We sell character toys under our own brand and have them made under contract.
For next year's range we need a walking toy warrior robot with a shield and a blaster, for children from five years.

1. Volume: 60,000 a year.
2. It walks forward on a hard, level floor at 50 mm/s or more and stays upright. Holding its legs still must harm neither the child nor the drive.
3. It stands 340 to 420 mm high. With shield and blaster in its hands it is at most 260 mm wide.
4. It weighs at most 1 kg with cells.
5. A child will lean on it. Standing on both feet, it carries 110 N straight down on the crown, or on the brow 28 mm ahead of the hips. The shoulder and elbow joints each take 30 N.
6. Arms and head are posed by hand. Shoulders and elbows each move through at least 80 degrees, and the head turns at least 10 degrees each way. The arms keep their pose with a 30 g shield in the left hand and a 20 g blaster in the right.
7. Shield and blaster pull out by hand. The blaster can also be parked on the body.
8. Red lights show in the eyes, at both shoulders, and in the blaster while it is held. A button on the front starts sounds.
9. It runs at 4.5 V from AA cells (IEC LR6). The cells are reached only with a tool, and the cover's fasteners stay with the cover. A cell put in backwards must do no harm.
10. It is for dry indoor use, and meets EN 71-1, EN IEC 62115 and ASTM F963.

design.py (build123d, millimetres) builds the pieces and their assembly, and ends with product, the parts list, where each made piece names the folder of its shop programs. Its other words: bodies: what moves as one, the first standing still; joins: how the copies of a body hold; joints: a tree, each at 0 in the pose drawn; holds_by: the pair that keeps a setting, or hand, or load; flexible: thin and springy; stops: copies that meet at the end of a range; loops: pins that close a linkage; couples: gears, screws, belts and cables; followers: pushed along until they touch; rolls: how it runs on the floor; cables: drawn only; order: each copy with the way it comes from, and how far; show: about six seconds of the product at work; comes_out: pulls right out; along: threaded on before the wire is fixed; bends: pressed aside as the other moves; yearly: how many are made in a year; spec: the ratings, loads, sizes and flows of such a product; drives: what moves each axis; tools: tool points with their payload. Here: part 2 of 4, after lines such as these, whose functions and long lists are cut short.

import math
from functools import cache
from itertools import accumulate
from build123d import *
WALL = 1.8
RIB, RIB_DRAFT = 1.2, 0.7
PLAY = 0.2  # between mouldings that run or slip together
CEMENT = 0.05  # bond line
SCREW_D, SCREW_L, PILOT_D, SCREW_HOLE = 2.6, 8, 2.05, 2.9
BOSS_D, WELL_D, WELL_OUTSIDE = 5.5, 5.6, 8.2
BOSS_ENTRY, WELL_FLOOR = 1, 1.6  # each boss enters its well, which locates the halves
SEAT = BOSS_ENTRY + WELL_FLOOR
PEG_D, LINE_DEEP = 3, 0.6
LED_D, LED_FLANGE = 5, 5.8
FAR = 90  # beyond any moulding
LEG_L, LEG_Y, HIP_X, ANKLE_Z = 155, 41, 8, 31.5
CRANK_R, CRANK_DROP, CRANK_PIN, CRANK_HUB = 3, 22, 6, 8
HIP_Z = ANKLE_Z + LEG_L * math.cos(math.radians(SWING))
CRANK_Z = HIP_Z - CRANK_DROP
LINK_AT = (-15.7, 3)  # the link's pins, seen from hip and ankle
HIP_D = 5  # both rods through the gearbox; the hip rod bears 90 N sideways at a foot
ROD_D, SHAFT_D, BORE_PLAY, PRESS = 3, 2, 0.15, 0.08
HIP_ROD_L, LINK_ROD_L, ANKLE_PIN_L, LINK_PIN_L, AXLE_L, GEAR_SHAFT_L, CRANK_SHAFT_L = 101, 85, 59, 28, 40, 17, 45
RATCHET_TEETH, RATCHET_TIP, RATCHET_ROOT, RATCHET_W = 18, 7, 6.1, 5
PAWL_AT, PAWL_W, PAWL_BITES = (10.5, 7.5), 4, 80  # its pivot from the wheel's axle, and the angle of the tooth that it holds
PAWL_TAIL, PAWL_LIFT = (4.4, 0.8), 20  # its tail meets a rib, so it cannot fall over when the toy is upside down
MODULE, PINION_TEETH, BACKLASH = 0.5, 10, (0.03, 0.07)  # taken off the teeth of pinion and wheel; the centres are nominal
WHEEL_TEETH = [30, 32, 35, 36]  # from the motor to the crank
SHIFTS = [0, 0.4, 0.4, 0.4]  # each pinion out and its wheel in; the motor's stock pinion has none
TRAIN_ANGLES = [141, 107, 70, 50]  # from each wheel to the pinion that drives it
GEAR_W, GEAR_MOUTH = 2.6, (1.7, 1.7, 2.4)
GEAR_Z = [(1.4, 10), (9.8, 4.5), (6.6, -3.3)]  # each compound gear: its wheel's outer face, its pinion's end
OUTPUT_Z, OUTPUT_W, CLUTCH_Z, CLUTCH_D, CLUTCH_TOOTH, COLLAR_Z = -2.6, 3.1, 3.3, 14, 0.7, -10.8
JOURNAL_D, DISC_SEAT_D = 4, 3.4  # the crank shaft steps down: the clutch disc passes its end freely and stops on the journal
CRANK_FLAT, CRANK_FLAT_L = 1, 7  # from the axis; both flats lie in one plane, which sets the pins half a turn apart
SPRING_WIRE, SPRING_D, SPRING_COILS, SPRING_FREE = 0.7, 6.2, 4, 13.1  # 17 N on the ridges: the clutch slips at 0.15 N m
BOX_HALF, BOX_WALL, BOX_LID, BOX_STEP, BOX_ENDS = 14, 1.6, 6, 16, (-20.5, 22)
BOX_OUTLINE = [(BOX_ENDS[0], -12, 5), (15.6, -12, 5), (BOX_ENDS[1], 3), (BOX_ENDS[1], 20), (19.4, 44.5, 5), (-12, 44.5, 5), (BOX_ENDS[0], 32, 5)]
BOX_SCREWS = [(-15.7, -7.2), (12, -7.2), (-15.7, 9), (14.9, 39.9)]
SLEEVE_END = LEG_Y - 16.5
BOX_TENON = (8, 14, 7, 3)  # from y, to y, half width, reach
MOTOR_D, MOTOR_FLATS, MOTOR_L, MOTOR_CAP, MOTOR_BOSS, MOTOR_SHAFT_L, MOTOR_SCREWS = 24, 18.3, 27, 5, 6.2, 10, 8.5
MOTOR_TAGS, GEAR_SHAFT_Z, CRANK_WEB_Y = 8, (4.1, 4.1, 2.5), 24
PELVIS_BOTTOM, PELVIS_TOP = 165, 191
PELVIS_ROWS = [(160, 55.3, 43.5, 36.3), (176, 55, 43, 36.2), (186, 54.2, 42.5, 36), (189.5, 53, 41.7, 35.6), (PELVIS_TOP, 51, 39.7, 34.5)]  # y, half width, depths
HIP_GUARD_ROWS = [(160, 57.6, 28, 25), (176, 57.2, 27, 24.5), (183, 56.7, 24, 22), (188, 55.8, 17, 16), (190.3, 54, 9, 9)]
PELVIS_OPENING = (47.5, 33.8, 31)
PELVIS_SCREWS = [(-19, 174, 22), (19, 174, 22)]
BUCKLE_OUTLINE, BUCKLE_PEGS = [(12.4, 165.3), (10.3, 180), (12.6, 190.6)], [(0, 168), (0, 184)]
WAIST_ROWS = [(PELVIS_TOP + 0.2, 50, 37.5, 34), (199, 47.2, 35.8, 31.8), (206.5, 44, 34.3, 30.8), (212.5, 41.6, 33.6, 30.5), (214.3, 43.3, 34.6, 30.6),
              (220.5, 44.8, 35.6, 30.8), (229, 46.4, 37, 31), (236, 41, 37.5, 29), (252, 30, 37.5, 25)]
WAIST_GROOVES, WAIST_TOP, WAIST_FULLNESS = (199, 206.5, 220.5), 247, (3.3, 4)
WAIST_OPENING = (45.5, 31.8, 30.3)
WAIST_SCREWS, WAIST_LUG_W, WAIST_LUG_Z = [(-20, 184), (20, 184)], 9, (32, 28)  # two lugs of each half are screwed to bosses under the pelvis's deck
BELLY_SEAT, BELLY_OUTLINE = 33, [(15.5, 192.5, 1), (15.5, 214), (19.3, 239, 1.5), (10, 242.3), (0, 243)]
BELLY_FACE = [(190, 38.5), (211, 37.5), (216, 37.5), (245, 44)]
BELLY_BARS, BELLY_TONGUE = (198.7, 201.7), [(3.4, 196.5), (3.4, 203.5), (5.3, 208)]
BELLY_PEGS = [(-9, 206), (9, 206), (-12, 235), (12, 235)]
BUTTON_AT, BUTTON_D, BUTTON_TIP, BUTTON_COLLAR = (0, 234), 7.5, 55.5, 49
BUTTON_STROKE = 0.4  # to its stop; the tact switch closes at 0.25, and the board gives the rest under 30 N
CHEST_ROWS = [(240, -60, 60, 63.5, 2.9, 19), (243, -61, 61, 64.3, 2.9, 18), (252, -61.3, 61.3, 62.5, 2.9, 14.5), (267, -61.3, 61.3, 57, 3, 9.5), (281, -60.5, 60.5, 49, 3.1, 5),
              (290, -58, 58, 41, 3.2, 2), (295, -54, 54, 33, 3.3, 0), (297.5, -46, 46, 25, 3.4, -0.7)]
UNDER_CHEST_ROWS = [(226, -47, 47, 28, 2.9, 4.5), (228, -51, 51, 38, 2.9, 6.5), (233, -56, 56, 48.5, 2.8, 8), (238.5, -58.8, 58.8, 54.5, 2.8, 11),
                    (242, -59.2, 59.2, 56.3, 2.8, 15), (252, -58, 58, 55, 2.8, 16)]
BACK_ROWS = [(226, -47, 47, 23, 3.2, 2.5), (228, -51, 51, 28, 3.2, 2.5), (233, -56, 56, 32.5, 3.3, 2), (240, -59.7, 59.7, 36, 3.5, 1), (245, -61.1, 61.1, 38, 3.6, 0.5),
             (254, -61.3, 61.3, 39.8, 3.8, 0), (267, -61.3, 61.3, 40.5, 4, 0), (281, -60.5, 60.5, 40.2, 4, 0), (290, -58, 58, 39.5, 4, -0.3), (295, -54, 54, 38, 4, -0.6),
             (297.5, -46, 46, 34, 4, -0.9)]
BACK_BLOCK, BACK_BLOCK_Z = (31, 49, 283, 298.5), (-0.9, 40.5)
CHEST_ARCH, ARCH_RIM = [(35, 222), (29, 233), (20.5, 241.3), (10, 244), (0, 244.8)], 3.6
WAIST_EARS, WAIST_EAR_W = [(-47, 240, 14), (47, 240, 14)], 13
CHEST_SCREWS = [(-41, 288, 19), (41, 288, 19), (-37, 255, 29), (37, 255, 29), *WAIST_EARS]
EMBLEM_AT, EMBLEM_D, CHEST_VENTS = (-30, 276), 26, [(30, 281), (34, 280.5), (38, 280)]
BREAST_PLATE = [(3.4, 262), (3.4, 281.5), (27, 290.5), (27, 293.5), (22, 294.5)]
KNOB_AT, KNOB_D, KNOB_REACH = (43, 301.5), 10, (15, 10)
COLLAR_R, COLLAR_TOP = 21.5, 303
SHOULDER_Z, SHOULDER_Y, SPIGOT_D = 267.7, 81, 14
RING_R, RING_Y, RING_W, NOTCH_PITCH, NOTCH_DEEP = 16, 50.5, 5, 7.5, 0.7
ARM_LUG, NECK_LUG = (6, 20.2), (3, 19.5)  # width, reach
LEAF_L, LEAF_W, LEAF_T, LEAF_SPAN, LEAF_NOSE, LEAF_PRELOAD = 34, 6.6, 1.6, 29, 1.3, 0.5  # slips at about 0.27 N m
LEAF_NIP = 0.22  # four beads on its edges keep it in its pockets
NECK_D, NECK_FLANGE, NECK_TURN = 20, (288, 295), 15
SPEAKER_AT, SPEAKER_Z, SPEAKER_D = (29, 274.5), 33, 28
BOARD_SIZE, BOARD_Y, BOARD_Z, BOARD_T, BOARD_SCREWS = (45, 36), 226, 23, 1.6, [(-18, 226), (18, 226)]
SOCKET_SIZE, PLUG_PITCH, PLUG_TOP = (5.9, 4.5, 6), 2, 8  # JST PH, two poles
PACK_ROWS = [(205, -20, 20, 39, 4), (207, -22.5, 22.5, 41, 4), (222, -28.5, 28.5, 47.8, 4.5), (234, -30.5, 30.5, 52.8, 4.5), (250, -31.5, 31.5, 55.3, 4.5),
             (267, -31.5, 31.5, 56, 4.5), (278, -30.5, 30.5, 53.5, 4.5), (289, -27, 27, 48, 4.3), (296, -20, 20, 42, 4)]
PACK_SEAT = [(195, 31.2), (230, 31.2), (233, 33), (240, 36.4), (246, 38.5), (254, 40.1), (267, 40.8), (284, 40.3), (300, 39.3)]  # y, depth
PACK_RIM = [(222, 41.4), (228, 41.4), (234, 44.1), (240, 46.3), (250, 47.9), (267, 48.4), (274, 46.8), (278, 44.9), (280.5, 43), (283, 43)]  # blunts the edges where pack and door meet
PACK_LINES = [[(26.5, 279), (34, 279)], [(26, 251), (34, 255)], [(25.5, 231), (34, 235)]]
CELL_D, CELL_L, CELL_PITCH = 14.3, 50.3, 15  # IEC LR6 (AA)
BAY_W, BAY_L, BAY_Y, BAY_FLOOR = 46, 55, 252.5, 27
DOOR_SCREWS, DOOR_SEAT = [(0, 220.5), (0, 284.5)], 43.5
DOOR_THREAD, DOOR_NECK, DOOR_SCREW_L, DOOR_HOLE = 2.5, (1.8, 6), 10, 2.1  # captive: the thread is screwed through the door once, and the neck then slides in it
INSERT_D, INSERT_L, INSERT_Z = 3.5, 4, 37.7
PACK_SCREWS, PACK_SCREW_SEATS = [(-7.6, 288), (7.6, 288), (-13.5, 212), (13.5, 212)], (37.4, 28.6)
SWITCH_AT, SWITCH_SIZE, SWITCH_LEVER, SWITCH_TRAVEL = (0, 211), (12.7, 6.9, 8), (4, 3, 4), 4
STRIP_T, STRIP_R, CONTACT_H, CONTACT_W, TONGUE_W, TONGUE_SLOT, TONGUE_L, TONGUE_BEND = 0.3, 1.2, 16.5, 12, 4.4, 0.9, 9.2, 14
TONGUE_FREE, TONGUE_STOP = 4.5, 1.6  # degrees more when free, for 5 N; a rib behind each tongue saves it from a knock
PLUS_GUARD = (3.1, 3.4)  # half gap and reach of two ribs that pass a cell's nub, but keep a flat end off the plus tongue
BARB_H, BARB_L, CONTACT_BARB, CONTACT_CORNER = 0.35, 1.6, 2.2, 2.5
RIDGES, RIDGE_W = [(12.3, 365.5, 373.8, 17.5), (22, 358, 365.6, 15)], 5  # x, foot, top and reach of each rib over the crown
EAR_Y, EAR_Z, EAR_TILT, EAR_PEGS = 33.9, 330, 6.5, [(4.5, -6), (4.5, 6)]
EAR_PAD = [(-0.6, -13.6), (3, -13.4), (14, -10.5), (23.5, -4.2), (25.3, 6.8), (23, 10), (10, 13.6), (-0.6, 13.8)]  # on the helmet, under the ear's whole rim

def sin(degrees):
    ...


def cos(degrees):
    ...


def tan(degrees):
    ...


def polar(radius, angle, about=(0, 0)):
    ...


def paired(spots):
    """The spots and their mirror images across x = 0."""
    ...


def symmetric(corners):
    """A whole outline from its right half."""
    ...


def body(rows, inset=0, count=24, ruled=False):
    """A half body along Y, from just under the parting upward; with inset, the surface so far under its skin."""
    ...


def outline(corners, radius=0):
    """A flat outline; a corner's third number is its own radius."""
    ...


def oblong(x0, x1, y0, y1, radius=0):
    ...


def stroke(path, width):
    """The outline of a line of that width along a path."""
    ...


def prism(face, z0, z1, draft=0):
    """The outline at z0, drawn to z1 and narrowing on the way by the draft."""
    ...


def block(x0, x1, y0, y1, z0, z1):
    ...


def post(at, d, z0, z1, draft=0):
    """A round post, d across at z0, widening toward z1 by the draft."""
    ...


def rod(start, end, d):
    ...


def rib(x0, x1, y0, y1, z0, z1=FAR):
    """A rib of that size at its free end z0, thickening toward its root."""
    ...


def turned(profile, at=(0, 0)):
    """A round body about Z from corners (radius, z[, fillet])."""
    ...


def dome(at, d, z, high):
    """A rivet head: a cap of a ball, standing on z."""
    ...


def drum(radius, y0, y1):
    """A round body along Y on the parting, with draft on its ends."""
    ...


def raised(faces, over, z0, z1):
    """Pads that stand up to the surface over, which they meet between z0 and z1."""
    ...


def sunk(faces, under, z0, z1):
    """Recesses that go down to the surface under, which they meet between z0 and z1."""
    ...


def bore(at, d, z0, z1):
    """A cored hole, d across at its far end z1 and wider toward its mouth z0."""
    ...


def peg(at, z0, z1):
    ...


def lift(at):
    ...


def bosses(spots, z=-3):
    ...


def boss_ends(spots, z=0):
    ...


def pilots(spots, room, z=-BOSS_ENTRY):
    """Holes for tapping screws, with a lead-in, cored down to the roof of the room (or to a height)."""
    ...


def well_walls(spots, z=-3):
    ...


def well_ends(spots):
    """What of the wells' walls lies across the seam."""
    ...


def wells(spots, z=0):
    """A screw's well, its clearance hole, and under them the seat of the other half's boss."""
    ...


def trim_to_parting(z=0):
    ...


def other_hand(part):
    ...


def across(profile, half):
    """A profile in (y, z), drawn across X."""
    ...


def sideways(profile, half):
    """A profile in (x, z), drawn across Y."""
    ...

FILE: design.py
def make_pawl():
    """Falls into the ratchet by its weight and lets it roll forward only."""
    tip = polar(RATCHET_ROOT + 0.08, PAWL_BITES - 1.5, (-PAWL_AT[0], -PAWL_AT[1]))
    with BuildPart() as pawl:
        with BuildSketch():
            Circle(SHAFT_D / 2 + 1.3)
            Polygon(tip, (tip[0] + 0.5, tip[1] + 0.1), (-6.5, -0.4), (0, -1.2), (PAWL_TAIL[0], -PAWL_TAIL[1]), PAWL_TAIL, (0, 2), (tip[0] + 0.5, 1.4), align=None)
            Circle((SHAFT_D + BORE_PLAY) / 2, mode=Mode.SUBTRACT)
        extrude(amount=PAWL_W / 2, both=True)
    return pawl.part


def wire(d, length):
    with BuildPart() as pin:
        Cylinder(d / 2, length)
        chamfer(pin.edges().filter_by(GeomType.CIRCLE), 0.3)
    return pin.part


def make_axle():
    return wire(SHAFT_D, AXLE_L)


def make_ankle_pin():
    return wire(ROD_D, ANKLE_PIN_L)


def make_link_pin():
    return wire(ROD_D, LINK_PIN_L)


def make_hip_rod():
    return wire(HIP_D, HIP_ROD_L)


def make_link_rod():
    return wire(HIP_D, LINK_ROD_L)


def make_gear_shaft():
    return wire(SHAFT_D, GEAR_SHAFT_L)


# ---- Gearbox

def train():
    """The axes of the motor, the three compound gears and the crank shaft."""
    axes = [(0, 0)]
    for teeth, angle in zip(WHEEL_TEETH[::-1], TRAIN_ANGLES[::-1]):
        axes.insert(0, polar(MODULE * (teeth + PINION_TEETH) / 2, angle, axes[0]))
    return axes


def train_turns():
    """How far each of them stands turned, so that the teeth mesh."""
    turns = [0]
    for teeth, angle in zip(WHEEL_TEETH[::-1], TRAIN_ANGLES[::-1]):
        turns.insert(0, angle + 180 + (180 - teeth * (turns[0] - angle)) / PINION_TEETH)
    return turns


@cache
def gear_outline(teeth, shift):
    """Involute teeth at 20 degrees, of full height."""
    pitch, thinned = MODULE * teeth / 2, BACKLASH[teeth > PINION_TEETH] / MODULE
    base, root, tip = pitch * cos(20), pitch + MODULE * (shift - 1.25), pitch + MODULE * (shift + 1)

    def half(r):
        angle = math.acos(min(base / r, 1))
        return math.degrees((math.pi / 2 + 2 * shift * tan(20) - thinned) / teeth + tan(20) - math.radians(20) - math.tan(angle) + angle)

    low, step = max(base, root), 360 / teeth
    with BuildLine() as tooth:
        for side in (-1, 1):
            ThreePointArc(*(polar(r, side * half(r)) for r in (low, (low + tip) / 2, tip)))
            if root < base:
                Line(polar(root, side * half(low)), polar(low, side * half(low)))
        Line(polar(tip, -half(tip)), polar(tip, half(tip)))
        Line(polar(root, half(low)), polar(root, step - half(low)))
    return Face(Wire([edge.rotate(Axis.Z, k * step) for k in range(teeth) for edge in tooth.edges()]))


def pinion_teeth(stage, z0, z1):
    return prism(gear_outline(PINION_TEETH, SHIFTS[stage]), z0, z1)


def wheel_teeth(stage, z0, z1):
    return prism(gear_outline(WHEEL_TEETH[stage], -SHIFTS[stage]), z0, z1)


def compound_gear(stage):
    with BuildPart() as pair:
        add([wheel_teeth(stage, 0, GEAR_W), pinion_teeth(stage + 1, GEAR_W, abs(GEAR_Z[stage][1] - GEAR_Z[stage][0]))])
        add([post((0, 0), SHAFT_D + 0.1, -1, 12), post((0, 0), SHAFT_D + 0.1, GEAR_MOUTH[stage], -1, 8)], mode=Mode.SUBTRACT)
    return pair.part


def make_first_gear():
    return compound_gear(0)


def make_second_gear():
    return compound_gear(1)


def make_third_gear():
    return compound_gear(2)


def clutch_teeth(z, grow=0):
    """Six ridges with flanks at 45 degrees, standing on z."""
    high = CLUTCH_TOOTH + grow
    ridge = across([(-high - 0.3, z - 0.1), (high + 0.3, z - 0.1), (0.2, z + high), (-0.2, z + high)], 1.5 + grow)
    return [ridge.moved(Rot(0, 0, 60 * k) * Pos(CLUTCH_D / 2 - 2.2, 0)) for k in range(6)]


def make_output_gear():
    """Runs free on the crank shaft; the spring presses its ridges into the clutch disc."""
    with BuildPart() as wheel:
        add(wheel_teeth(3, 0, OUTPUT_W))
        add(clutch_teeth(OUTPUT_W))
        add(post((0, 0), JOURNAL_D + 0.1, -1, 5), mode=Mode.SUBTRACT)
    return wheel.part


def press_bore(d, z0, z1, lead=0.4):
    """A bore with a lead-in at its mouth z0."""
    return turned([(0, z0 - 0.1), (d / 2 + lead, z0 - 0.1), (d / 2, z0 + 2 * lead), (d / 2, z1), (0, z1)])


def make_clutch_disc():
    high = CLUTCH_Z - OUTPUT_Z - OUTPUT_W
    with BuildPart() as disc:
        Cylinder(CLUTCH_D / 2, high, align=(Align.CENTER, Align.CENTER, Align.MIN))
        add([*clutch_teeth(0, 0.03), press_bore(DISC_SEAT_D - PRESS, 0, high + 1, 0.2)], mode=Mode.SUBTRACT)
    return disc.part


def make_clutch_spring():
    with BuildPart() as spring:
        with BuildSketch():
            Circle(SPRING_D / 2)
            Circle(SPRING_D / 2 - SPRING_WIRE, mode=Mode.SUBTRACT)
        extrude(amount=OUTPUT_Z - COLLAR_Z)
    return spring.part


def crank_shaft_profile():
    r, end, collar = ROD_D / 2, CRANK_SHAFT_L / 2, SPRING_D / 2 + 0.1
    journal, seat, shoulder = JOURNAL_D / 2, DISC_SEAT_D / 2, OUTPUT_Z + OUTPUT_W
    return [(0, -end), (r - 0.3, -end), (r, -end + 0.3), (r, COLLAR_Z - 1.2), (collar, COLLAR_Z - 1.2), (collar, COLLAR_Z), (journal, COLLAR_Z), (journal, shoulder),
            (seat, shoulder), (seat, CLUTCH_Z + 0.3), (r, CLUTCH_Z + 0.9), (r, end - 0.3), (r - 0.3, end), (0, end)]


def make_crank_shaft():
    """Knurled under the clutch disc, with a flat for each crank."""
    end = CRANK_SHAFT_L / 2
    with BuildPart() as shaft:
        add(turned(crank_shaft_profile()))
        add([block(-ROD_D, ROD_D, CRANK_FLAT, ROD_D, side * (end - CRANK_FLAT_L), side * (end + 1)) for side in (1, -1)], mode=Mode.SUBTRACT)
    return shaft.part


def make_crank():
    """Origin on the web's outer face. When a leg is forced, the hub bears in the gearbox's sleeve and spares the shaft."""
    hub = CRANK_WEB_Y - BOX_HALF - 0.3
    with BuildPart() as crank:
        with BuildSketch():
            Circle(CRANK_R + CRANK_PIN / 2 + 0.2)
        extrude(amount=-2)
        add(post((0, 0), CRANK_HUB, -1, -hub, -RIB_DRAFT))
        add(turned([(0, 0), (CRANK_PIN / 2, 0), (CRANK_PIN / 2, 4.6), (CRANK_PIN / 2 - 0.4, 5), (1.25, 5), (1.2, 0.5), (0, 0.5)], (CRANK_R, 0)))
        end, flat = CRANK_SHAFT_L / 2 - CRANK_WEB_Y, CRANK_FLAT - PRESS / 2
        key = across([(flat, end + 1), (flat, end - CRANK_FLAT_L + 1.2), (ROD_D, end - CRANK_FLAT_L - 0.8), (ROD_D, end + 1)], ROD_D)
        add(press_bore(ROD_D - PRESS, -hub, end) - key, mode=Mode.SUBTRACT)
    return crank.part


def box_body(inset, stepped):
    """A gearbox half. The right one is shallow above the step, where the motor stands on it."""
    with BuildPart() as box:
        with BuildSketch() as plan:
            add(outline(BOX_OUTLINE))
            if inset:
                offset(amount=-inset)
        add(prism(plan.face(), -bool(inset), BOX_HALF - inset, 1))
        if stepped:
            add(prism(oblong(-40, 40, BOX_STEP - inset, 60), BOX_HALF + 1, BOX_LID - inset, 2), mode=Mode.SUBTRACT)
    return box.part


def rod_places():
    return [(0, CRANK_DROP), (LINK_AT[0], CRANK_DROP + LINK_AT[1])]


def box_half(left):
    """Drawn for the left side; z is outward."""
    side, wall = 1 if left else -1, BOX_HALF - BOX_WALL / 2
    motor, *shafts, crank = train()
    y0, y1, half, reach = BOX_TENON
    with BuildPart() as box:
        add(box_body(0, not left))
        add([prism(oblong(x, x + way * (reach + 1), y0, y1), 0, half, RIB_DRAFT) for x, way in ((BOX_ENDS[0] + 1, -1), (BOX_ENDS[1] - 1, 1))])
        add(box_body(BOX_WALL, not left).cut(*(post(at, WELL_OUTSIDE - left, -3, FAR, RIB_DRAFT) for at in BOX_SCREWS)), mode=Mode.SUBTRACT)
        for at, ends, middle in zip(shafts, GEAR_Z, GEAR_SHAFT_Z):  # bearings, each up to its gear's end
            end, root = max(side * z for z in ends) + PLAY, wall if left or at[1] < BOX_STEP else BOX_LID - BOX_WALL / 2
            add(post(at, SHAFT_D + 2.2, end, root, RIB_DRAFT))
            add(bore(at, SHAFT_D + 0.06, end - 0.1, side * middle + GEAR_SHAFT_L / 2 + PLAY), mode=Mode.SUBTRACT)
        for at in rod_places():  # the rods' sleeves
            root = wall if left else BOX_LID - BOX_WALL / 2
            add(post(at, HIP_D + 3, SLEEVE_END, root, RIB_DRAFT))
            add(post(at, HIP_D + 0.05, SLEEVE_END + 0.1, root - 2, 0.55), mode=Mode.SUBTRACT)
        mouth, span = CRANK_WEB_Y - 2.3, -BOX_ENDS[0] - 2
        gussets = sideways(symmetric([(span, wall), (span, BOX_HALF + 0.5), (CRANK_HUB / 2, mouth)]), 2) & rib(-span - 1, span + 1, -0.7, 0.7, mouth, wall)
        add([post(crank, CRANK_HUB + 3.2, mouth, wall, RIB_DRAFT), gussets])
        add(bore(crank, CRANK_HUB, mouth + 0.1, BOX_HALF), mode=Mode.SUBTRACT)
        add(post(crank, ROD_D + 0.1, BOX_HALF - 3, BOX_HALF + 1), mode=Mode.SUBTRACT)
        if left:
            add(boss_ends(BOX_SCREWS))
            add(pilots(BOX_SCREWS, BOX_HALF - BOX_WALL), mode=Mode.SUBTRACT)
        else:
            add(wells(BOX_SCREWS), mode=Mode.SUBTRACT)
            with Locations((*motor, BOX_LID)):
                Cylinder(MOTOR_BOSS / 2 + 0.05, 5, mode=Mode.SUBTRACT)
                with GridLocations(2 * MOTOR_SCREWS, 0, 2, 1):
                    Cylinder(1.1, 5, mode=Mode.SUBTRACT)
    return box.part


def make_gearbox_left():
    return box_half(True)


def make_gearbox_right():
    return other_hand(box_half(False))


def make_motor():
    """A can motor of size 260, with two M2 holes in its front."""
    with BuildPart() as motor:
        for inset, z, length in ((0, 0, MOTOR_L - MOTOR_CAP), (0.5, MOTOR_CAP - MOTOR_L, MOTOR_CAP)):
            with BuildSketch(Plane.XY.offset(z)):
                Circle(MOTOR_D / 2 - inset)
                Rectangle(MOTOR_D + 1, MOTOR_FLATS - 2 * inset, mode=Mode.INTERSECT)
            extrude(amount=-length)
        add([post((0, 0), MOTOR_BOSS, 0, 2), post((0, 0), 8, -MOTOR_L, -MOTOR_L - 1.5)])
        add([block(x - 0.2, x + 0.2, -1.2, 1.2, -MOTOR_L, -MOTOR_L - 3.5) for x in (-MOTOR_TAGS, MOTOR_TAGS)])
        add([post((0, 0), SHAFT_D + 0.04, -3, 3), *(post((x, 0), 2, 0, -4) for x in (-MOTOR_SCREWS, MOTOR_SCREWS))], mode=Mode.SUBTRACT)
    return motor.part


def make_motor_shaft():
    with BuildPart() as shaft:
        add(post((0, 0), SHAFT_D, -2.9, MOTOR_SHAFT_L))
        chamfer(shaft.edges().group_by(Axis.Z)[-1], 0.2)
    return shaft.part


def make_motor_pinion():
    """Pressed on until the shaft's end meets the anvil, flush with it."""
    with BuildPart() as pinion:
        add(pinion_teeth(0, 0, 4))
        add(press_bore(SHAFT_D - 0.03, 0, 5, 0.2), mode=Mode.SUBTRACT)
    return pinion.part


def make_motor_capacitor():
    """A ceramic disc whose legs reach the motor's two tags."""
    with BuildPart() as capacitor:
        add(post((0, 5), 5, -1.2, 1.2))
        add([block(side * 1.5, side * (MOTOR_TAGS - 0.2), 4.75, 5.25, -0.25, 0.25) for side in (1, -1)])
        add([block(side * (MOTOR_TAGS - 0.7), side * (MOTOR_TAGS - 0.2), -1, 5, -0.25, 0.25) for side in (1, -1)])
    return capacitor.part


# ---- Trunk

def trunk_rows(table, back, fullness):
    return [(y, -half, half, depths[back], fullness) for y, half, *depths in table]


def opening(sizes, back, fullness, y0, y1, grow=0):
    """A D-shaped way through a deck."""
    half, deep = sizes[0] + grow, sizes[1 + back] + grow
    return body([(y0, -half, half, deep, fullness), (y1, -half, half, deep, fullness)], ruled=True)


def between(y0, y1):
    """What lies between two heights, with draft."""
    return prism(oblong(-FAR, FAR, y0, y1), 0, FAR, RIB_DRAFT)


@cache
def pelvis_body(back, inset=0):
    return body(trunk_rows(PELVIS_ROWS, back, 5), inset, 20).fuse(body(trunk_rows(HIP_GUARD_ROWS, back, 7), inset, 16))


def pelvis_opening(back, grow=0):
    return opening(PELVIS_OPENING, back, 3.6 + 0.9 * back, PELVIS_TOP - 3.5, PELVIS_TOP + 3, grow)


def buckle_seat(back):
    return PELVIS_ROWS[0][2 + back] + 0.2


def pelvis_half(back):
    """The skirt over the hips. A pocket takes the gearbox's tenon, and the back half's ribs keep the legs on their rod."""
    room, (y0, y1, half, _) = pelvis_body(back, WALL), BOX_TENON
    y0, y1 = CRANK_Z + y0 - 0.05, CRANK_Z + y1 + 0.05
    face = abs(HIP_X + BOX_ENDS[back]) + 0.1
    pocket = rib(-half - 1.4, half + 1.4, y0 - 1.3, y1 + 1.3, face).cut(prism(oblong(-half - 0.1, half + 0.1, y0, y1), face, FAR, RIB_DRAFT))
    lug = WAIST_LUG_Z[back]
    inside = [pocket, *(well_walls if back else bosses)(PELVIS_SCREWS), *bosses(WAIST_SCREWS, lug)]
    inside += [rib(x - RIB / 2, x + RIB / 2, y + 2, PELVIS_TOP, PELVIS_OPENING[1 + back] + 0.5) for x, y in WAIST_SCREWS]
    if back:
        inside += [rib(side * (HIP_ROD_L / 2 + 0.6), side * 60, HIP_Z - 0.7, HIP_Z + 0.7, -3) for side in (1, -1)]
    with BuildPart() as pelvis:
        add(pelvis_body(back))
        add(prism(oblong(-9.5, 9.5, PELVIS_BOTTOM - 2, 187.5), buckle_seat(back) - 2.5, buckle_seat(back), 3))
        add(room.cut(*inside), mode=Mode.SUBTRACT)
        add(between(PELVIS_BOTTOM, 200), mode=Mode.INTERSECT)
        add([pelvis_opening(back), *(post(at, PEG_D + 2 * CEMENT, buckle_seat(back) - 3.5, 50) for at in BUCKLE_PEGS)], mode=Mode.SUBTRACT)
        add([*boss_ends(WAIST_SCREWS, lug), *(well_ends if back else boss_ends)(PELVIS_SCREWS)])
        add([*pilots(WAIST_SCREWS, room, lug - BOSS_ENTRY), *(wells(PELVIS_SCREWS) if back else pilots(PELVIS_SCREWS, room))], mode=Mode.SUBTRACT)
    return pelvis.part


def make_pelvis_front():
    return pelvis_half(0)


def make_pelvis_back():
    return pelvis_half(1)


def make_buckle():
    with BuildPart() as buckle:
        add(prism(outline(symmetric(BUCKLE_OUTLINE)), 0, 3, 15))
        add(across([(160, 1), (180, 2.9), (195, 1.7), (195, 4), (160, 4)], 20), mode=Mode.SUBTRACT)
        with BuildSketch(Plane.XY.offset(1.4)):  # window for a label
            Polygon(*symmetric([(8.3, 181.5), (10, 188.3)]), align=None)
        extrude(amount=2, mode=Mode.SUBTRACT)
        add([peg(at, 0.5, -2.8) for at in BUCKLE_PEGS])
    return buckle.part


@cache
def waist_body(back, inset=0):
    """The smooth shape of the waist, without its grooves."""
    rows = [(y + (inset if k == 0 else 0), -half + inset, half - inset, depths[back] - inset, WAIST_FULLNESS[back])
            for k, (y, half, *depths) in enumerate(WAIST_ROWS) if not (inset > 0 and k == 4)]
    return body(rows, inset, ruled=True)


def waist_skin(back):
    rows = []
    for y, x0, x1, deep, n in trunk_rows(WAIST_ROWS, back, WAIST_FULLNESS[back]):
        for dy, cut in ((-0.9, 0), (0, 1), (0.9, 0)) if y in WAIST_GROOVES else ((0, 0),):
            rows.append((y + dy, x0 + cut, x1 - cut, deep - cut, n))
    return body(rows, ruled=True)


def waist_opening(back, grow=0):
    return opening(WAIST_OPENING, back, 3.6 + 0.9 * back, PELVIS_TOP - 6, PELVIS_TOP + 4, grow)


def belly_recess(grow):
    corners = [(x + grow, y + (grow if y > 200 else -2.3)) for x, y, *_ in BELLY_OUTLINE[:3]]
    return prism(outline(symmetric([*corners, (corners[-1][0], 255)])), 45, BELLY_SEAT - grow + PLAY, 1)


def tub_window():
    """The way for the cell bay through the backs of waist and chest."""
    x, y0, y1 = BAY_W / 2 + 3, BAY_Y - BAY_L / 2 - 3, BAY_Y + BAY_L / 2 + 3
    return prism(outline(symmetric([(x, y0), (x, y1), (3.8, y1), (3.8, DOOR_SCREWS[1][1] + 3.8)])), 45, 18, RIB_DRAFT)


def waist_room(back, inset):
    return waist_body(back, inset) if back else waist_body(back, inset).cut(belly_recess(inset * 0.8 + PLAY))


def waist_lugs(back):
    """Plates that reach down through the pelvis's deck."""
    half, top = WAIST_LUG_W / 2, WAIST_LUG_Z[back]
    return [prism(outline([(x - half, y - half, 3), (x + half, y - half, 3), (x + half, PELVIS_TOP + 2), (x - half, PELVIS_TOP + 2)]), top - SEAT, top, RIB_DRAFT) for x, y in WAIST_SCREWS]


def waist_brackets(back):
    """A shelf and two cheeks tie each lug to the wall."""
    half, z = WAIST_LUG_W / 2 + 0.3, WAIST_LUG_Z[back] - SEAT
    return [rib(x - half, x + half, PELVIS_TOP - 1, PELVIS_TOP + 11, z).cut(prism(oblong(x - half + 1.6, x + half - 1.6, PELVIS_TOP + 3.3, PELVIS_TOP + 14), z, 50, RIB_DRAFT)) for x, _ in WAIST_SCREWS]


def waist_half(back):
    """Five ribs. Two lugs are screwed to the pelvis, and the chest's wells pass through two ears."""
    room, brackets, lug = waist_room(back, WALL + 0.6), waist_brackets(back), WAIST_LUG_Z[back]
    with BuildPart() as waist:
        add(waist_skin(back))
        with BuildSketch():
            for x, y, _ in WAIST_EARS:
                with Locations((x * 0.91, y - 0.5)):
                    SlotCenterToCenter(8.5, WAIST_EAR_W, rotation=math.copysign(7, x))
        extrude(amount=WALL)
        if back:
            add(prism(oblong(-18, 18, 206, 217), PACK_SEAT[0][1] - 2, PACK_SEAT[0][1], 2))  # seat of pack and switch
        else:
            add(belly_recess(PLAY), mode=Mode.SUBTRACT)
        add([room.cut(*brackets, *bosses(BOARD_SCREWS * (not back), BOARD_Z)), waist_opening(back).cut(*brackets)], mode=Mode.SUBTRACT)
        add(between(180, WAIST_TOP), mode=Mode.INTERSECT)
        add(waist_lugs(back))
        add([post(at, WELL_OUTSIDE + 2 * (lift(at) + WALL) * tan(RIB_DRAFT) + 0.1, -1, 3) for at in WAIST_EARS], mode=Mode.SUBTRACT)
        add([hole for at in WAIST_SCREWS for hole in (post(at, BOSS_D + 0.1, lug - BOSS_ENTRY, lug + 1), post(at, SCREW_HOLE, lug - SEAT - 1, lug))], mode=Mode.SUBTRACT)
        if back:
            add([tub_window(), *(hole for at in PACK_SCREWS[2:] for hole in (bore(at, SCREW_HOLE, 25, 33), bore(at, WELL_D, 25, PACK_SCREW_SEATS[1])))], mode=Mode.SUBTRACT)
            add(prism(oblong(-6.5, 6.5, SWITCH_AT[1] - 1.8, SWITCH_AT[1] + 1.8), 33, 25, RIB_DRAFT), mode=Mode.SUBTRACT)  # for the switch's tags
        else:
            add(pilots(BOARD_SCREWS, BELLY_SEAT - 1.2, BOARD_Z), mode=Mode.SUBTRACT)
            add([post(BUTTON_AT, BUTTON_D - 1.5, 28, 36), *(post(at, PEG_D + 2 * CEMENT, 28, 36) for at in BELLY_PEGS)], mode=Mode.SUBTRACT)
    return waist.part


def make_waist_front():
    return waist_half(0)


def make_waist_back():
    return waist_half(1)


@cache
def belly_body(inset):
    with BuildPart() as plate:
        with BuildSketch() as plan:
            add(outline(symmetric(BELLY_OUTLINE)))
            if inset:
                offset(amount=-inset)
        add(prism(plan.face(), BELLY_SEAT - bool(inset), 48, 2))
        add(across([*((y, z - inset) for y, z in BELLY_FACE), (245, 55), (190, 55)], 30), mode=Mode.SUBTRACT)
    return plate.part


def belly_height(y):
    (y0, z0), (y1, z1) = next(pair for pair in zip(BELLY_FACE, BELLY_FACE[1:]) if y <= pair[1][0])
    return z0 + (z1 - z0) * (y - y0) / (y1 - y0)


def make_belly_plate():
    """Rivets, louvres and a roll; the red button slides in its collar."""
    with BuildPart() as plate:
        add(belly_body(0))
        lower = [[(5.5, 195), (13.5, 195), (13.5, 209.5), (10.5, 209.5), (7.5, 203), (5.5, 203)]]
        louvres = [oblong(-half, half, y, y + 1.5) for half, y in ((7, 216.5), (6, 219), (5, 221.5))]
        add(raised([*(outline(side) for c in lower for side in (c, [(-x, y) for x, y in c])), *louvres], belly_body(0).moved(Pos(0, 0, 0.6)), 36.5, 42))
        add(raised([outline(symmetric(BELLY_TONGUE))], belly_body(0).moved(Pos(0, 0, 0.4)), 36.5, 42))
        add([rod((side * 2.5, y, belly_height(y) + 0.2), (side * 8.3, y, belly_height(y) + 0.2), 1.6) for side in (1, -1) for y in BELLY_BARS])
        add(sunk([stroke([(-17, 224.5), (-10, 224.5), (-7, 227.3), (7, 227.3), (10, 224.5), (17, 224.5)], 1)], belly_body(0).moved(Pos(0, 0, -0.4)), 38, 42), mode=Mode.SUBTRACT)
        add(rod((-14.8, 213.3, 36.9), (14.8, 213.3, 36.9), 4.4))
        add([dome(at, 3, belly_height(at[1]) + (0.6 if at[1] < 210 else 0), 0.9) for at in paired([(14.5, 230), (13.3, 221), (11, 197.5), (11, 201.5), (11.5, 205.5)])])
        add(post(BUTTON_AT, BUTTON_D + 4.5, 39.5, BUTTON_COLLAR, -6))
        add(belly_body(1.6), mode=Mode.SUBTRACT)
        add([peg(at, belly_height(at[1]) - 1, BELLY_SEAT - 2.5) for at in BELLY_PEGS])
        add(bore(BUTTON_AT, BUTTON_D + PLAY, 36, BUTTON_COLLAR + 0.1), mode=Mode.SUBTRACT)
    return plate.part


def make_button():
    """Origin on the stem's end, which lies on the tact switch; the flange is trapped behind the belly plate."""
    foot, r = BOARD_Z + 5, BUTTON_D / 2
    flange, tip = BELLY_SEAT + BUTTON_STROKE - foot, BUTTON_TIP - foot
    with BuildPart() as button:
        add(turned([(1.35, 0), (2.45, 0), (2.55, flange), (r + 1.3, flange), (r + 1.2, flange + 4.6), (r + 0.1, flange + 4.6), (r - 0.15, tip, 1.2), (0, tip), (0, tip - 2.5), (1.1, tip - 2.5)]))
    return button.part


def knobs(back):
    """Round-nosed tubes on the shoulders."""
    r, reach = KNOB_D / 2, KNOB_REACH[back]
    return [turned([(0, -1), (r, -1), (r - 0.2, reach, r - 0.5), (0, reach)]).moved(Pos(*at) * Rot(0, 0, 90)) for at in paired([KNOB_AT])]


def back_blocks(inset):
    """The boxes behind the shoulders, with a bevel on their upper rear edge."""
    (x0, x1, y0, y1), (z0, z1) = BACK_BLOCK, BACK_BLOCK_Z
    box = prism(oblong(x0 + inset, x1 - inset, y0 + inset, y1 - inset, 2.5 - inset), z0 - inset, z1 - inset, RIB_DRAFT)
    box -= across([(y1 - 3.5 - inset * 1.4, z1), (y1 + 1, z1), (y1 + 1, z1 - 4.5 - inset * 1.4)], FAR)
    return box, other_hand(box)


@cache
def chest_body(back, inset=0):
    if back:
        return body(BACK_ROWS, inset, 36).fuse(*back_blocks(inset))
    with BuildPart() as chest:
        add(body(UNDER_CHEST_ROWS, inset, 18))
        if not inset:  # the rolled rim of the arch
            add(raised([outline(symmetric([(x + ARCH_RIM * 0.7 * bool(x), y + ARCH_RIM * 0.8) for x, y in CHEST_ARCH]))], body(UNDER_CHEST_ROWS, -1, 18), 30, 60))
        add(prism(outline(symmetric([(x + inset * bool(x), y + inset) for x, y in CHEST_ARCH])), 66, WAIST_ROWS[-1][2] - 6, 1), mode=Mode.SUBTRACT)
        add(body(CHEST_ROWS, inset, 30))
    return chest.part


def collar(inset):
    return drum(COLLAR_R - inset, 296.4 + inset * 0.75, COLLAR_TOP - inset)


def chest_notches(back, grow=0):
    """The half holes in the seam: for waist, shoulders and neck, and the hollows of collar and knobs."""
    waist = [(y, -half - PLAY - grow, half + PLAY + grow, depths[back] + PLAY + grow, WAIST_FULLNESS[back]) for y, half, *depths in WAIST_ROWS[5:]]
    spigots = [rod((side * 44, SHOULDER_Z, 0), (side * 64, SHOULDER_Z, 0), SPIGOT_D + PLAY) for side in (1, -1)]
    hollows = [bore(at, KNOB_D - 4, -1, KNOB_REACH[back] - 2.5) for at in paired([KNOB_AT])]
    return [body(waist, ruled=True).moved(Pos(0, 0, -0.1)), *spigots, rod((0, 293, 0), (0, COLLAR_TOP + 1, 0), NECK_D + PLAY), collar(WALL), *hollows]


def leaf_face(radius=RING_R):
    """The depth of a detent leaf's front."""
    return radius - NOTCH_DEEP + LEAF_NOSE


def leaf_seats(place):
    """Two pillars with pockets for the ends of a detent leaf."""
    back, half = leaf_face() + LEAF_T, LEAF_W / 2 + 0.15
    pocket = block(-half, half, -LEAF_L / 2 - 0.15, LEAF_L / 2 + 0.15, 0, back)
    return [rib(-half - RIB, half + RIB, side * LEAF_SPAN / 2, side * (LEAF_L / 2 + 1.3), back - 2.5).cut(pocket).moved(place) for side in (1, -1)]


def leaf_places():
    """In the chest's back: the leaves of the two shoulders and of the neck."""
    return [*(Pos(side * (RING_Y - 0.6 + LEAF_W / 2), SHOULDER_Z) for side in (-1, 1)), Pos(0, sum(NECK_FLANGE) / 2 - 0.5) * Rot(0, 0, 90)]

def chest_ribs(back):
    """Inner bearings of the shoulders, and the stops of arms and neck."""
    lug, ribs = ARM_LUG[0] / 2 + 0.03, []
    for side in (1, -1):
        ribs.append(rib(side * (RING_Y - 2.3), side * (RING_Y - 1), SHOULDER_Z - 10, SHOULDER_Z + 10, -3))
        ring = side * (RING_Y - 1.5), side * 62
        if back:
            ribs.append(rib(*ring, SHOULDER_Z - ARM_LUG[1], SHOULDER_Z - LEAF_L / 2 - 0.6, lug))
        else:
            ribs.append(rib(*ring, SHOULDER_Z + lug, SHOULDER_Z + lug + 2.6, RING_R + 0.4))
        wide, reach = NECK_LUG
        ribs.append(rib(side * (reach - 1.8), side * (reach - 0.2), NECK_FLANGE[0] + 2, 297, reach * sin(NECK_TURN) + (wide / 2 + 0.03) * cos(NECK_TURN)))
    return ribs


def chest_half(back):
    room, inside = chest_body(back, WALL), chest_ribs(back)
    if back:
        inside += [*well_walls(CHEST_SCREWS), *(seat for place in leaf_places() for seat in leaf_seats(place))]
        inside += [post(at, 6, PACK_SCREW_SEATS[0], FAR, 1) for at in PACK_SCREWS[:2]]
    else:
        inside += [*bosses(CHEST_SCREWS), post(SPEAKER_AT, SPEAKER_D + 2.6, SPEAKER_Z - 1.5, FAR, RIB_DRAFT).cut(post(SPEAKER_AT, SPEAKER_D - 2, 0, FAR, -0.55))]
    with BuildPart() as chest:
        add(chest_body(back))
        add([collar(0), *knobs(back)])
        if not back:
            over, under = body(CHEST_ROWS, -0.8, 30), body(CHEST_ROWS, 0.6, 30)
            with BuildSketch() as emblem:
                with Locations(EMBLEM_AT):
                    Circle(EMBLEM_D / 2 - 5)
                    Rectangle(EMBLEM_D, 4, rotation=48, mode=Mode.SUBTRACT)
            ring = prism(Face(Wire.make_circle(EMBLEM_D / 2)).moved(Pos(*EMBLEM_AT)), 64, 30, RIB_DRAFT) - post(EMBLEM_AT, EMBLEM_D - 2.8, 65, 29, RIB_DRAFT)
            add([ring - under, *sunk(emblem.faces(), under, 30, 64)], mode=Mode.SUBTRACT)
            add(raised([outline(symmetric(BREAST_PLATE))], over, 25, 66))
        add(room.cut(*inside), mode=Mode.SUBTRACT)
        trim_to_parting()
        add(chest_notches(back), mode=Mode.SUBTRACT)
        if back:
            add(well_ends(CHEST_SCREWS))
            add([*wells(CHEST_SCREWS), tub_window(), *(bore(at, SCREW_HOLE, 34, 42) for at in PACK_SCREWS[:2])], mode=Mode.SUBTRACT)
        else:
            add(boss_ends(CHEST_SCREWS))
            add([*pilots(CHEST_SCREWS, room), *chest_vents()], mode=Mode.SUBTRACT)
            add(post(SPEAKER_AT, SPEAKER_D + 2 * CEMENT, SPEAKER_Z - 2, SPEAKER_Z), mode=Mode.SUBTRACT)
    return chest.part


def chest_vents():
    return [prism(oblong(x - 1.1, x + 1.1, y - 2.5, y + 2.5), 58, SPEAKER_Z + 3, RIB_DRAFT) for x, y in CHEST_VENTS]


def make_chest_front():
    return chest_half(0)


def make_chest_back():
    return chest_half(1)


def make_detent_leaf():
    """Its nose clicks into a notched ring, and has a lead-in on each side; origin on the middle of its front."""
    nose = LEAF_NOSE + LEAF_PRELOAD
    with BuildPart() as leaf:
        Box(LEAF_W, LEAF_L, LEAF_T, align=(Align.CENTER, Align.CENTER, Align.MIN))
        add(across([(-nose, 0), (nose, 0), (0.25, 0.25 - nose), (-0.25, 0.25 - nose)], RING_W / 2) & sideways(symmetric([(RING_W / 2 - 0.2, 0), (RING_W / 2 - 1.1, -nose)]), nose))
        add([post((x, y), 1.2, 0, LEAF_T, -6) for x, y in paired([(LEAF_W / 2 + LEAF_NIP - 0.6, end * (LEAF_L + LEAF_SPAN) / 4) for end in (1, -1)])])
    return leaf.part


# ---- Back pack, cells and contacts

@cache
def pack_body(inset=0):
    return body(PACK_ROWS, inset, 24)


def pack_seat():
    return across([*PACK_SEAT, (PACK_SEAT[-1][0], -5), (PACK_SEAT[0][0], -5)], 40)


def bay(grow=0):
    """The cell bay, true to size at its floor."""
    grow_top, floor = grow + (60 - BAY_FLOOR) * tan(RIB_DRAFT), BAY_FLOOR - min(grow, 1.6)
    return prism(oblong(-BAY_W / 2 - grow_top, BAY_W / 2 + grow_top, BAY_Y - BAY_L / 2 - grow_top, BAY_Y + BAY_L / 2 + grow_top), 60, floor, RIB_DRAFT)


def door_outline(grow):
    x, y, ear = BAY_W / 2 + 1.3 + grow, BAY_L / 2 + 1.3 + grow, 4.3 + grow
    (_, low), (_, high) = DOOR_SCREWS
    return outline(symmetric([(ear, low - ear, 2), (ear, BAY_Y - y), (x, BAY_Y - y, 1), (x, BAY_Y + y, 1), (ear, BAY_Y + y), (ear, high + ear, 2)]))


def rim_trim(x0, x1, lower, z):
    """On both sides of the bay, what lies between the rim's line, so much lower, and the height z."""
    profile = [*((y, high - lower) for y, high in PACK_RIM), (PACK_RIM[-1][0], z), (PACK_RIM[0][0], z)]
    return [across(profile, (x1 - x0) / 2).moved(Pos(side * (x0 + x1) / 2, 0)) for side in (1, -1)]


def switch_recess():
    x, y = SWITCH_AT
    return prism(oblong(x - 6, x + 6, y - 3.2, y + 3.2, 1), 50, PACK_SEAT[0][1] + SWITCH_SIZE[2] + 1.4, 2)


def contact_places():
    """In the pack: the two bridges, then the plus and the minus terminal."""
    def at(x, end):
        return Pos(x, BAY_Y + end * BAY_L / 2, BAY_FLOOR) * Rot(0, 0, 90 + 90 * end) * Rot(-90, 0, 0) * Rot(0, 0, 180)

    return [at(-CELL_PITCH / 2, 1), at(CELL_PITCH / 2, -1), at(CELL_PITCH, 1), at(-CELL_PITCH, -1)]


def contact_guides():
    """Ribs at both ends of the bay, between which the contacts' barbs bite; the stops of their tongues, and the guards of the plus ends."""
    guides, edge, top = [], CELL_PITCH + CONTACT_W / 2 - PRESS / 2, BAY_FLOOR + 9
    for end in (1, -1):
        wall, gap = BAY_Y + end * BAY_L / 2, CELL_PITCH - CONTACT_W + PRESS
        for x0, x1, lips in ((-BAY_W / 2 - 1, -edge, (0, 1)), (edge, BAY_W / 2 + 1, (1, 0)), (end * CELL_PITCH / 2 - gap / 2, end * CELL_PITCH / 2 + gap / 2, (1, 1))):
            guides.append(block(x0, x1, wall + end, wall - end * 1.1, BAY_FLOOR - 0.5, BAY_FLOOR + 3))
            guides.append(block(x0 - 1.2 * lips[0], x1 + 1.2 * lips[1], wall - end * (STRIP_T - PRESS / 4), wall - end * 1.1, BAY_FLOOR - 0.5, BAY_FLOOR + 3))
            guides.append(prism(oblong(x0 - 1.2 * lips[0], x1 + 1.2 * lips[1], *sorted((wall - end * 1, wall - end * 2.1))), BAY_FLOOR - 0.5, top, RIB_DRAFT))
        guides += [prism(oblong(x - 1, x + 1, *sorted((wall + end, wall - end * TONGUE_STOP))), BAY_FLOOR - 0.5, BAY_FLOOR + 6, RIB_DRAFT) for x in (-CELL_PITCH, 0, CELL_PITCH)]
    gap, reach = PLUS_GUARD
    for x, end in ((-CELL_PITCH, 1), (0, -1), (CELL_PITCH, 1)):
        wall = BAY_Y + end * BAY_L / 2
        guides += [prism(oblong(*sorted((x + side * gap, x + side * (gap + 2.2))), *sorted((wall - end * 1.3, wall - end * (reach + 0.1)))), BAY_FLOOR - 0.5, BAY_FLOOR + 11, RIB_DRAFT) for side in (1, -1)]
    return guides


def tag_slots():
    """The ways of the terminals' solder tags through the bay's floor."""
    spots = [(end * (CELL_PITCH + CONTACT_W / 2 - 1.5), BAY_Y + end * (BAY_L / 2 - 0.5)) for end in (1, -1)]
    return [block(x - 1.5, x + 1.5, y - 0.5, y + 0.5, BAY_FLOOR - 3, BAY_FLOOR + 0.01) for x, y in spots]


def pack_room(inset):
    """The hollow round the bay, the switch's recess and the door's ears."""
    with BuildPart() as room:
        add(pack_body(inset))
        add([bay(inset * 2.3 / WALL), *(prism(oblong(x - 5.4, x + 5.4, y - 5.4, y + 5.4), 60, DOOR_SEAT - WELL_FLOOR - inset, RIB_DRAFT) for x, y in DOOR_SCREWS)], mode=Mode.SUBTRACT)
        x, y = SWITCH_AT
        add(prism(oblong(x - 8, x + 8, y - 5, y + 5), 50, PACK_SEAT[0][1] + SWITCH_SIZE[2] + 1.4 * (1 - inset / WALL), RIB_DRAFT), mode=Mode.SUBTRACT)
    return room.part


def make_back_pack():
    """The tub for three AA cells, and the switch's pocket."""
    seat, (sx, sy), (long, wide, high) = PACK_SEAT[0][1], SWITCH_AT, SWITCH_SIZE
    frame = rib(sx - long / 2 - 1.3, sx + long / 2 + 1.3, sy - wide / 2 - 1.3, sy + wide / 2 + 1.3, seat + 3)
    lines = [stroke([(side * x, y) for x, y in line], 1.2) for line in PACK_LINES for side in (1, -1)]
    with BuildPart() as pack:
        add(pack_body())
        add(sunk(lines, pack_body(LINE_DEEP), 28, 57), mode=Mode.SUBTRACT)
        add(pack_room(WALL).cut(frame, *bosses(PACK_SCREWS, seat - 1)), mode=Mode.SUBTRACT)
        add(pack_seat(), mode=Mode.SUBTRACT)
        add([bay(2.3) & block(-40, 40, 200, 300, 0, 41), *(post(at, INSERT_D + 3.2, INSERT_Z - INSERT_L - 2.1, DOOR_SEAT - 2, RIB_DRAFT) for at in DOOR_SCREWS)])
        add([bay(), prism(door_outline(0.15), 58, 38, RIB_DRAFT) - pack_body(WALL + 0.1), switch_recess()], mode=Mode.SUBTRACT)
        add(rim_trim(BAY_W / 2 + 1, BAY_W / 2 + 4, 0, 60), mode=Mode.SUBTRACT)
        add(prism(oblong(-4.3, 4.3, DOOR_SCREWS[0][1] - 4.3, DOOR_SCREWS[1][1] + 4.3, 4), 58, DOOR_SEAT - WELL_FLOOR, RIB_DRAFT), mode=Mode.SUBTRACT)
        add(contact_guides())
        add(prism(oblong(sx - long / 2 - 0.15, sx + long / 2 + 0.15, sy - wide / 2 - 0.15, sy + wide / 2 + 0.15), seat, seat + high + 0.02, RIB_DRAFT), mode=Mode.SUBTRACT)
        add(block(sx - 4.5, sx + 4.5, sy - 2, sy + 2, seat, 50), mode=Mode.SUBTRACT)
        add([*pilots(PACK_SCREWS[:2], 46.3, 40), *pilots(PACK_SCREWS[2:], 40.5, seat)], mode=Mode.SUBTRACT)
        add([hole for at in DOOR_SCREWS for hole in (post(at, INSERT_D, INSERT_Z - INSERT_L - 0.9, INSERT_Z), bore(at, INSERT_D + 0.4, DOOR_SEAT, INSERT_Z))], mode=Mode.SUBTRACT)
        add(tag_slots(), mode=Mode.SUBTRACT)
    return pack.part


def make_battery_door():
    with BuildPart() as door:
        add(pack_body() - pack_body(WALL))
        add(sunk([oblong(-14, 14, y - 0.7, y + 0.7) for y in (240, 246, 252, 258, 264)], pack_body(LINE_DEEP), 50, 57), mode=Mode.SUBTRACT)
        add(prism(door_outline(-0.35), 38, 58, RIB_DRAFT), mode=Mode.INTERSECT)
        add(rim_trim(BAY_W / 2 - 2, BAY_W / 2 + 2, 0.8, 30), mode=Mode.SUBTRACT)
        add([post(at, WELL_OUTSIDE - 0.6, DOOR_SEAT - WELL_FLOOR, 58, RIB_DRAFT) & pack_body(WALL / 2) for at in DOOR_SCREWS])
        add([rib(-BAY_W / 2 + 4, BAY_W / 2 - 4, y - 0.5, y + 0.5, BAY_FLOOR + CELL_D + 0.6) & pack_body(WALL / 2) for y in (BAY_Y - 15.5, BAY_Y + 15.5)])  # keep the cells down
        add([shape for at in DOOR_SCREWS for shape in (bore(at, WELL_D - 0.2, 58, DOOR_SEAT), post(at, DOOR_HOLE, 38, 50))], mode=Mode.SUBTRACT)
    return door.part


def strip(lengths, bends, radius=STRIP_R):
    """The edge view of a bent strip: it runs along x from the origin with its underside on y = 0; a positive bend folds it up."""
    with BuildSketch() as edge_on:
        with BuildLine():
            ends = []
            for y in (0, STRIP_T):
                at, way = Vector(0, y), 0
                for length, bend in zip(lengths, [*bends, 0]):
                    at = Line(at, at + Vector(polar(length, way))) @ 1
                    if bend:
                        at = JernArc(at, polar(1, way), radius + (STRIP_T - y if bend > 0 else y), bend) @ 1
                        way += bend
                ends.append(at)
            Line((0, 0), (0, STRIP_T))
            Line(*ends)
        make_face()
    return edge_on.face()


def barb(edge, shoulder, way):
    """A tooth on a strip's edge: square at its shoulder, and sloping off the way that the strip is pushed in."""
    return [(edge, shoulder), (edge + math.copysign(BARB_H, edge), shoulder), (edge, shoulder + way * BARB_L)]


def cell_contact_edge(half):
    """A contact's left edge, from the bay's floor up."""
    return [(-half, 0), *barb(-half, CONTACT_BARB, -1)[::-1], (-half, CONTACT_H - CONTACT_CORNER), (CONTACT_CORNER - half, CONTACT_H)]


def cell_contact_blank(cells):
    """Corners of the plate without its tongues, which hang from the root line; y is up from the bay's floor."""
    half, root, slot = (CONTACT_W + (cells - 1) * CELL_PITCH) / 2, CONTACT_H - 2, TONGUE_W / 2 + TONGUE_SLOT
    middles = [(k - (cells - 1) / 2) * CELL_PITCH for k in range(cells)]
    lower = [corner for x in middles for corner in ((x - slot, 0), (x - slot, root), (x + slot, root), (x + slot, 0))]
    tag = [(half - 2.5, 0), (half - 2.5, -5), (half - 0.5, -5), (half - 0.5, 0)] if cells == 1 else []
    edge = cell_contact_edge(half)
    return [*edge[::-1], *lower, *tag, *((-x, y) for x, y in edge)], middles, root


def cell_contact(cells):
    corners, middles, root = cell_contact_blank(cells)
    with BuildPart() as contact:
        add(prism(outline(corners), 0, STRIP_T))
        for x in middles:
            with BuildSketch(Plane((x, root, 0), x_dir=(0, -1, 0), z_dir=(-1, 0, 0))):
                add(strip([0.5, TONGUE_L], [TONGUE_BEND]))
            extrude(amount=TONGUE_W / 2, both=True)
    return contact.part


def make_cell_bridge():
    return cell_contact(2)


def make_cell_terminal():
    return cell_contact(1)


def make_cell():
    r = CELL_D / 2
    with BuildPart() as cell:
        add(turned([(0, 0), (r - 0.4, 0), (r, 0.5), (r, CELL_L - 1.7), (r - 0.4, CELL_L - 1.2), (2.55, CELL_L - 1.2), (2.55, CELL_L), (0, CELL_L)]))
    return cell.part


def make_switch():
    (long, wide, high), (lever_x, lever_y, _) = SWITCH_SIZE, SWITCH_LEVER
    with BuildPart() as switch:
        Box(long, wide, high, align=(Align.CENTER, Align.CENTER, Align.MIN))
        with Locations((0, 0, high)):
            Box(lever_x + SWITCH_TRAVEL + 0.04, lever_y + 0.2, 2, mode=Mode.SUBTRACT)
        with Locations(*((x, 0, -1.2) for x in (-4.7, 0, 4.7))):
            Box(1.2, 0.4, 4)
    return switch.part


def make_switch_lever():
    lever_x, lever_y, out = SWITCH_LEVER
    with BuildPart() as lever:
        with Locations((-SWITCH_TRAVEL / 2, 0, SWITCH_SIZE[2] - 0.95)):
            Box(lever_x, lever_y, out + 0.95, align=(Align.CENTER, Align.CENTER, Align.MIN))
    return lever.part


def make_board():
    with BuildPart() as board:
        with BuildSketch():
            Rectangle(*BOARD_SIZE)
            with Locations(*((x, y - BOARD_Y) for x, y in BOARD_SCREWS)):
                Circle(1.4, mode=Mode.SUBTRACT)
        extrude(amount=BOARD_T)
    return board.part


def plug_nose(grow=0):
    """What of a plug enters its socket; a rib on one side keys it. Origin between the pins."""
    long, wide, high = SOCKET_SIZE
    x, y = long / 2 - 0.55 + grow, 1.7 - wide
    return block(-x, x, y + 0.55 - grow, 1.15 + grow, 1.2, high).fuse(block(-0.6 - grow, 0.6 + grow, 1, 1.7, 2.5, high))


def make_socket():
    long, wide, high = SOCKET_SIZE
    with BuildPart() as header:
        add(block(-long / 2, long / 2, 1.7 - wide, 1.7, 0, high))
        add(plug_nose(), mode=Mode.SUBTRACT)
    return header.part


def make_plug():
    long, wide, high = SOCKET_SIZE
    with BuildPart() as plug:
        add([plug_nose(0.01), block(0.05 - long / 2, long / 2 - 0.05, 1.7 - wide, 1.7, high, PLUG_TOP)])
        add([post((side * PLUG_PITCH / 2, 0), 1.4, PLUG_TOP - 0.5, PLUG_TOP) for side in (1, -1)], mode=Mode.SUBTRACT)
    return plug.part


def make_tact_switch():
    with BuildPart() as switch:
        Box(6, 6, 3.5, align=(Align.CENTER, Align.CENTER, Align.MIN))
        add(post((0, 0), 3.6, 2.75, 4), mode=Mode.SUBTRACT)
    return switch.part


def make_tact_plunger():
    with BuildPart() as plunger:
        add(post((0, 0), 3.5, 3, 5))
    return plunger.part


def make_speaker():
    """Rim on z = 0, the sound toward +z."""
    r = SPEAKER_D / 2
    with BuildPart() as speaker:
        add(turned([(0, -5), (6.75, -5, 0.5), (6.75, -3.1), (11.4, -3.1), (11.7, -1.1), (r, -1.1), (r, 0), (r - 2, 0), (r - 2, -0.4), (4.9, -1.8), (2.5, -0.9), (0, -0.6)]))
        add(block(-2.5, 2.5, -10.5, -7.2, -3.7, -3))  # solder tags
    return speaker.part


def make_led():
    r = LED_D / 2
    with BuildPart() as led:
        add(turned([(0, 0), (LED_FLANGE / 2, 0), (LED_FLANGE / 2, 1), (r, 1), (r, 8.6, r - 0.1), (0, 8.6)]))
        add([block(x - 0.25, x + 0.25, -0.25, 0.25, -4, 0) for x in (-1.25, 1.25)])
    return led.part


def tapping_screw(d, length, head, high):
    with BuildPart() as screw:
        add(turned([(0, -length), (0.1 * d, -length), (d / 2, 0.8 * d - length), (d / 2, 0), (head / 2, 0), (head / 2, high * 0.58), (head / 3, high), (0, high)]))
        add([block(-x, x, -y, y, high * 0.45, high + 1) for x, y in ((0.5 * d, 0.12 * d), (0.12 * d, 0.5 * d))], mode=Mode.SUBTRACT)
    return screw.part


def make_screw():
    return tapping_screw(SCREW_D, SCREW_L, 4.9, 2.16)


def make_short_screw():
    return tapping_screw(SCREW_D, 6, 4.9, 2.16)


def make_door_screw():
    """A captive pan-head screw: only its tip has a thread."""
    r, (neck_d, neck_l) = DOOR_THREAD / 2, DOOR_NECK
    with BuildPart() as screw:
        add(turned([(0, -DOOR_SCREW_L), (r - 0.3, -DOOR_SCREW_L), (r, 0.3 - DOOR_SCREW_L), (r, -neck_l), (neck_d / 2, -neck_l), (neck_d / 2, 0), (2.5, 0), (2.5, 2.1, 1.1), (0, 2.1)]))
        add([block(-x, x, -y, y, 0.9, 3) for x, y in ((1.3, 0.3), (0.3, 1.3))], mode=Mode.SUBTRACT)
    return screw.part


def make_door_insert():
    with BuildPart() as insert:
        add(post((0, 0), INSERT_D, 0, -INSERT_L))
        add(post((0, 0), DOOR_THREAD, 1, -INSERT_L - 1), mode=Mode.SUBTRACT)
    return insert.part


def make_motor_screw():
    with BuildPart() as screw:
        add(turned([(0, -4), (1, -4), (1, 0), (2, 0), (2, 1.6, 0.8), (0, 1.6)]))
        add([block(-x, x, -y, y, 0.7, 2) for x, y in ((1, 0.25), (0.25, 1))], mode=Mode.SUBTRACT)
    return screw.part


# ---- Head

def ridge(x, foot, top, reach):
    """A rounded rib that runs from the seam down over the crown."""
    half, high = RIDGE_W / 2, top - foot
    rows = [(foot - 1.5, -half, half, reach * 0.95, 3), (foot + 0.3 * high, -half, half, reach, 3), (foot + 0.65 * high, -half, half, reach * 0.74, 3),
            (top - 0.7, 0.5 - half, half - 0.5, reach * 0.42, 2.6), (top, -0.8, 0.8, reach * 0.2, 2)]
    return body(rows, 0, 20).moved(Pos(x, 0, -0.2))


def both_sides(corners):
    return [outline([(side * x, y) for x, y in corners]) for side in (1, -1)]


def ear_seat(inset):
    """A pad across the helmet's back, whose flanks carry the ears."""
    flanks = prism(outline(symmetric([(EAR_Y + y * tan(EAR_TILT) - inset, EAR_Z + y) for y in (-20, 20)])), -0.6 - inset, 30, 1)
    return flanks & across([(EAR_Z + y * (1 - inset / 12), z * (1 - inset / 22) - inset * (z < 0)) for z, y in EAR_PAD], 45)
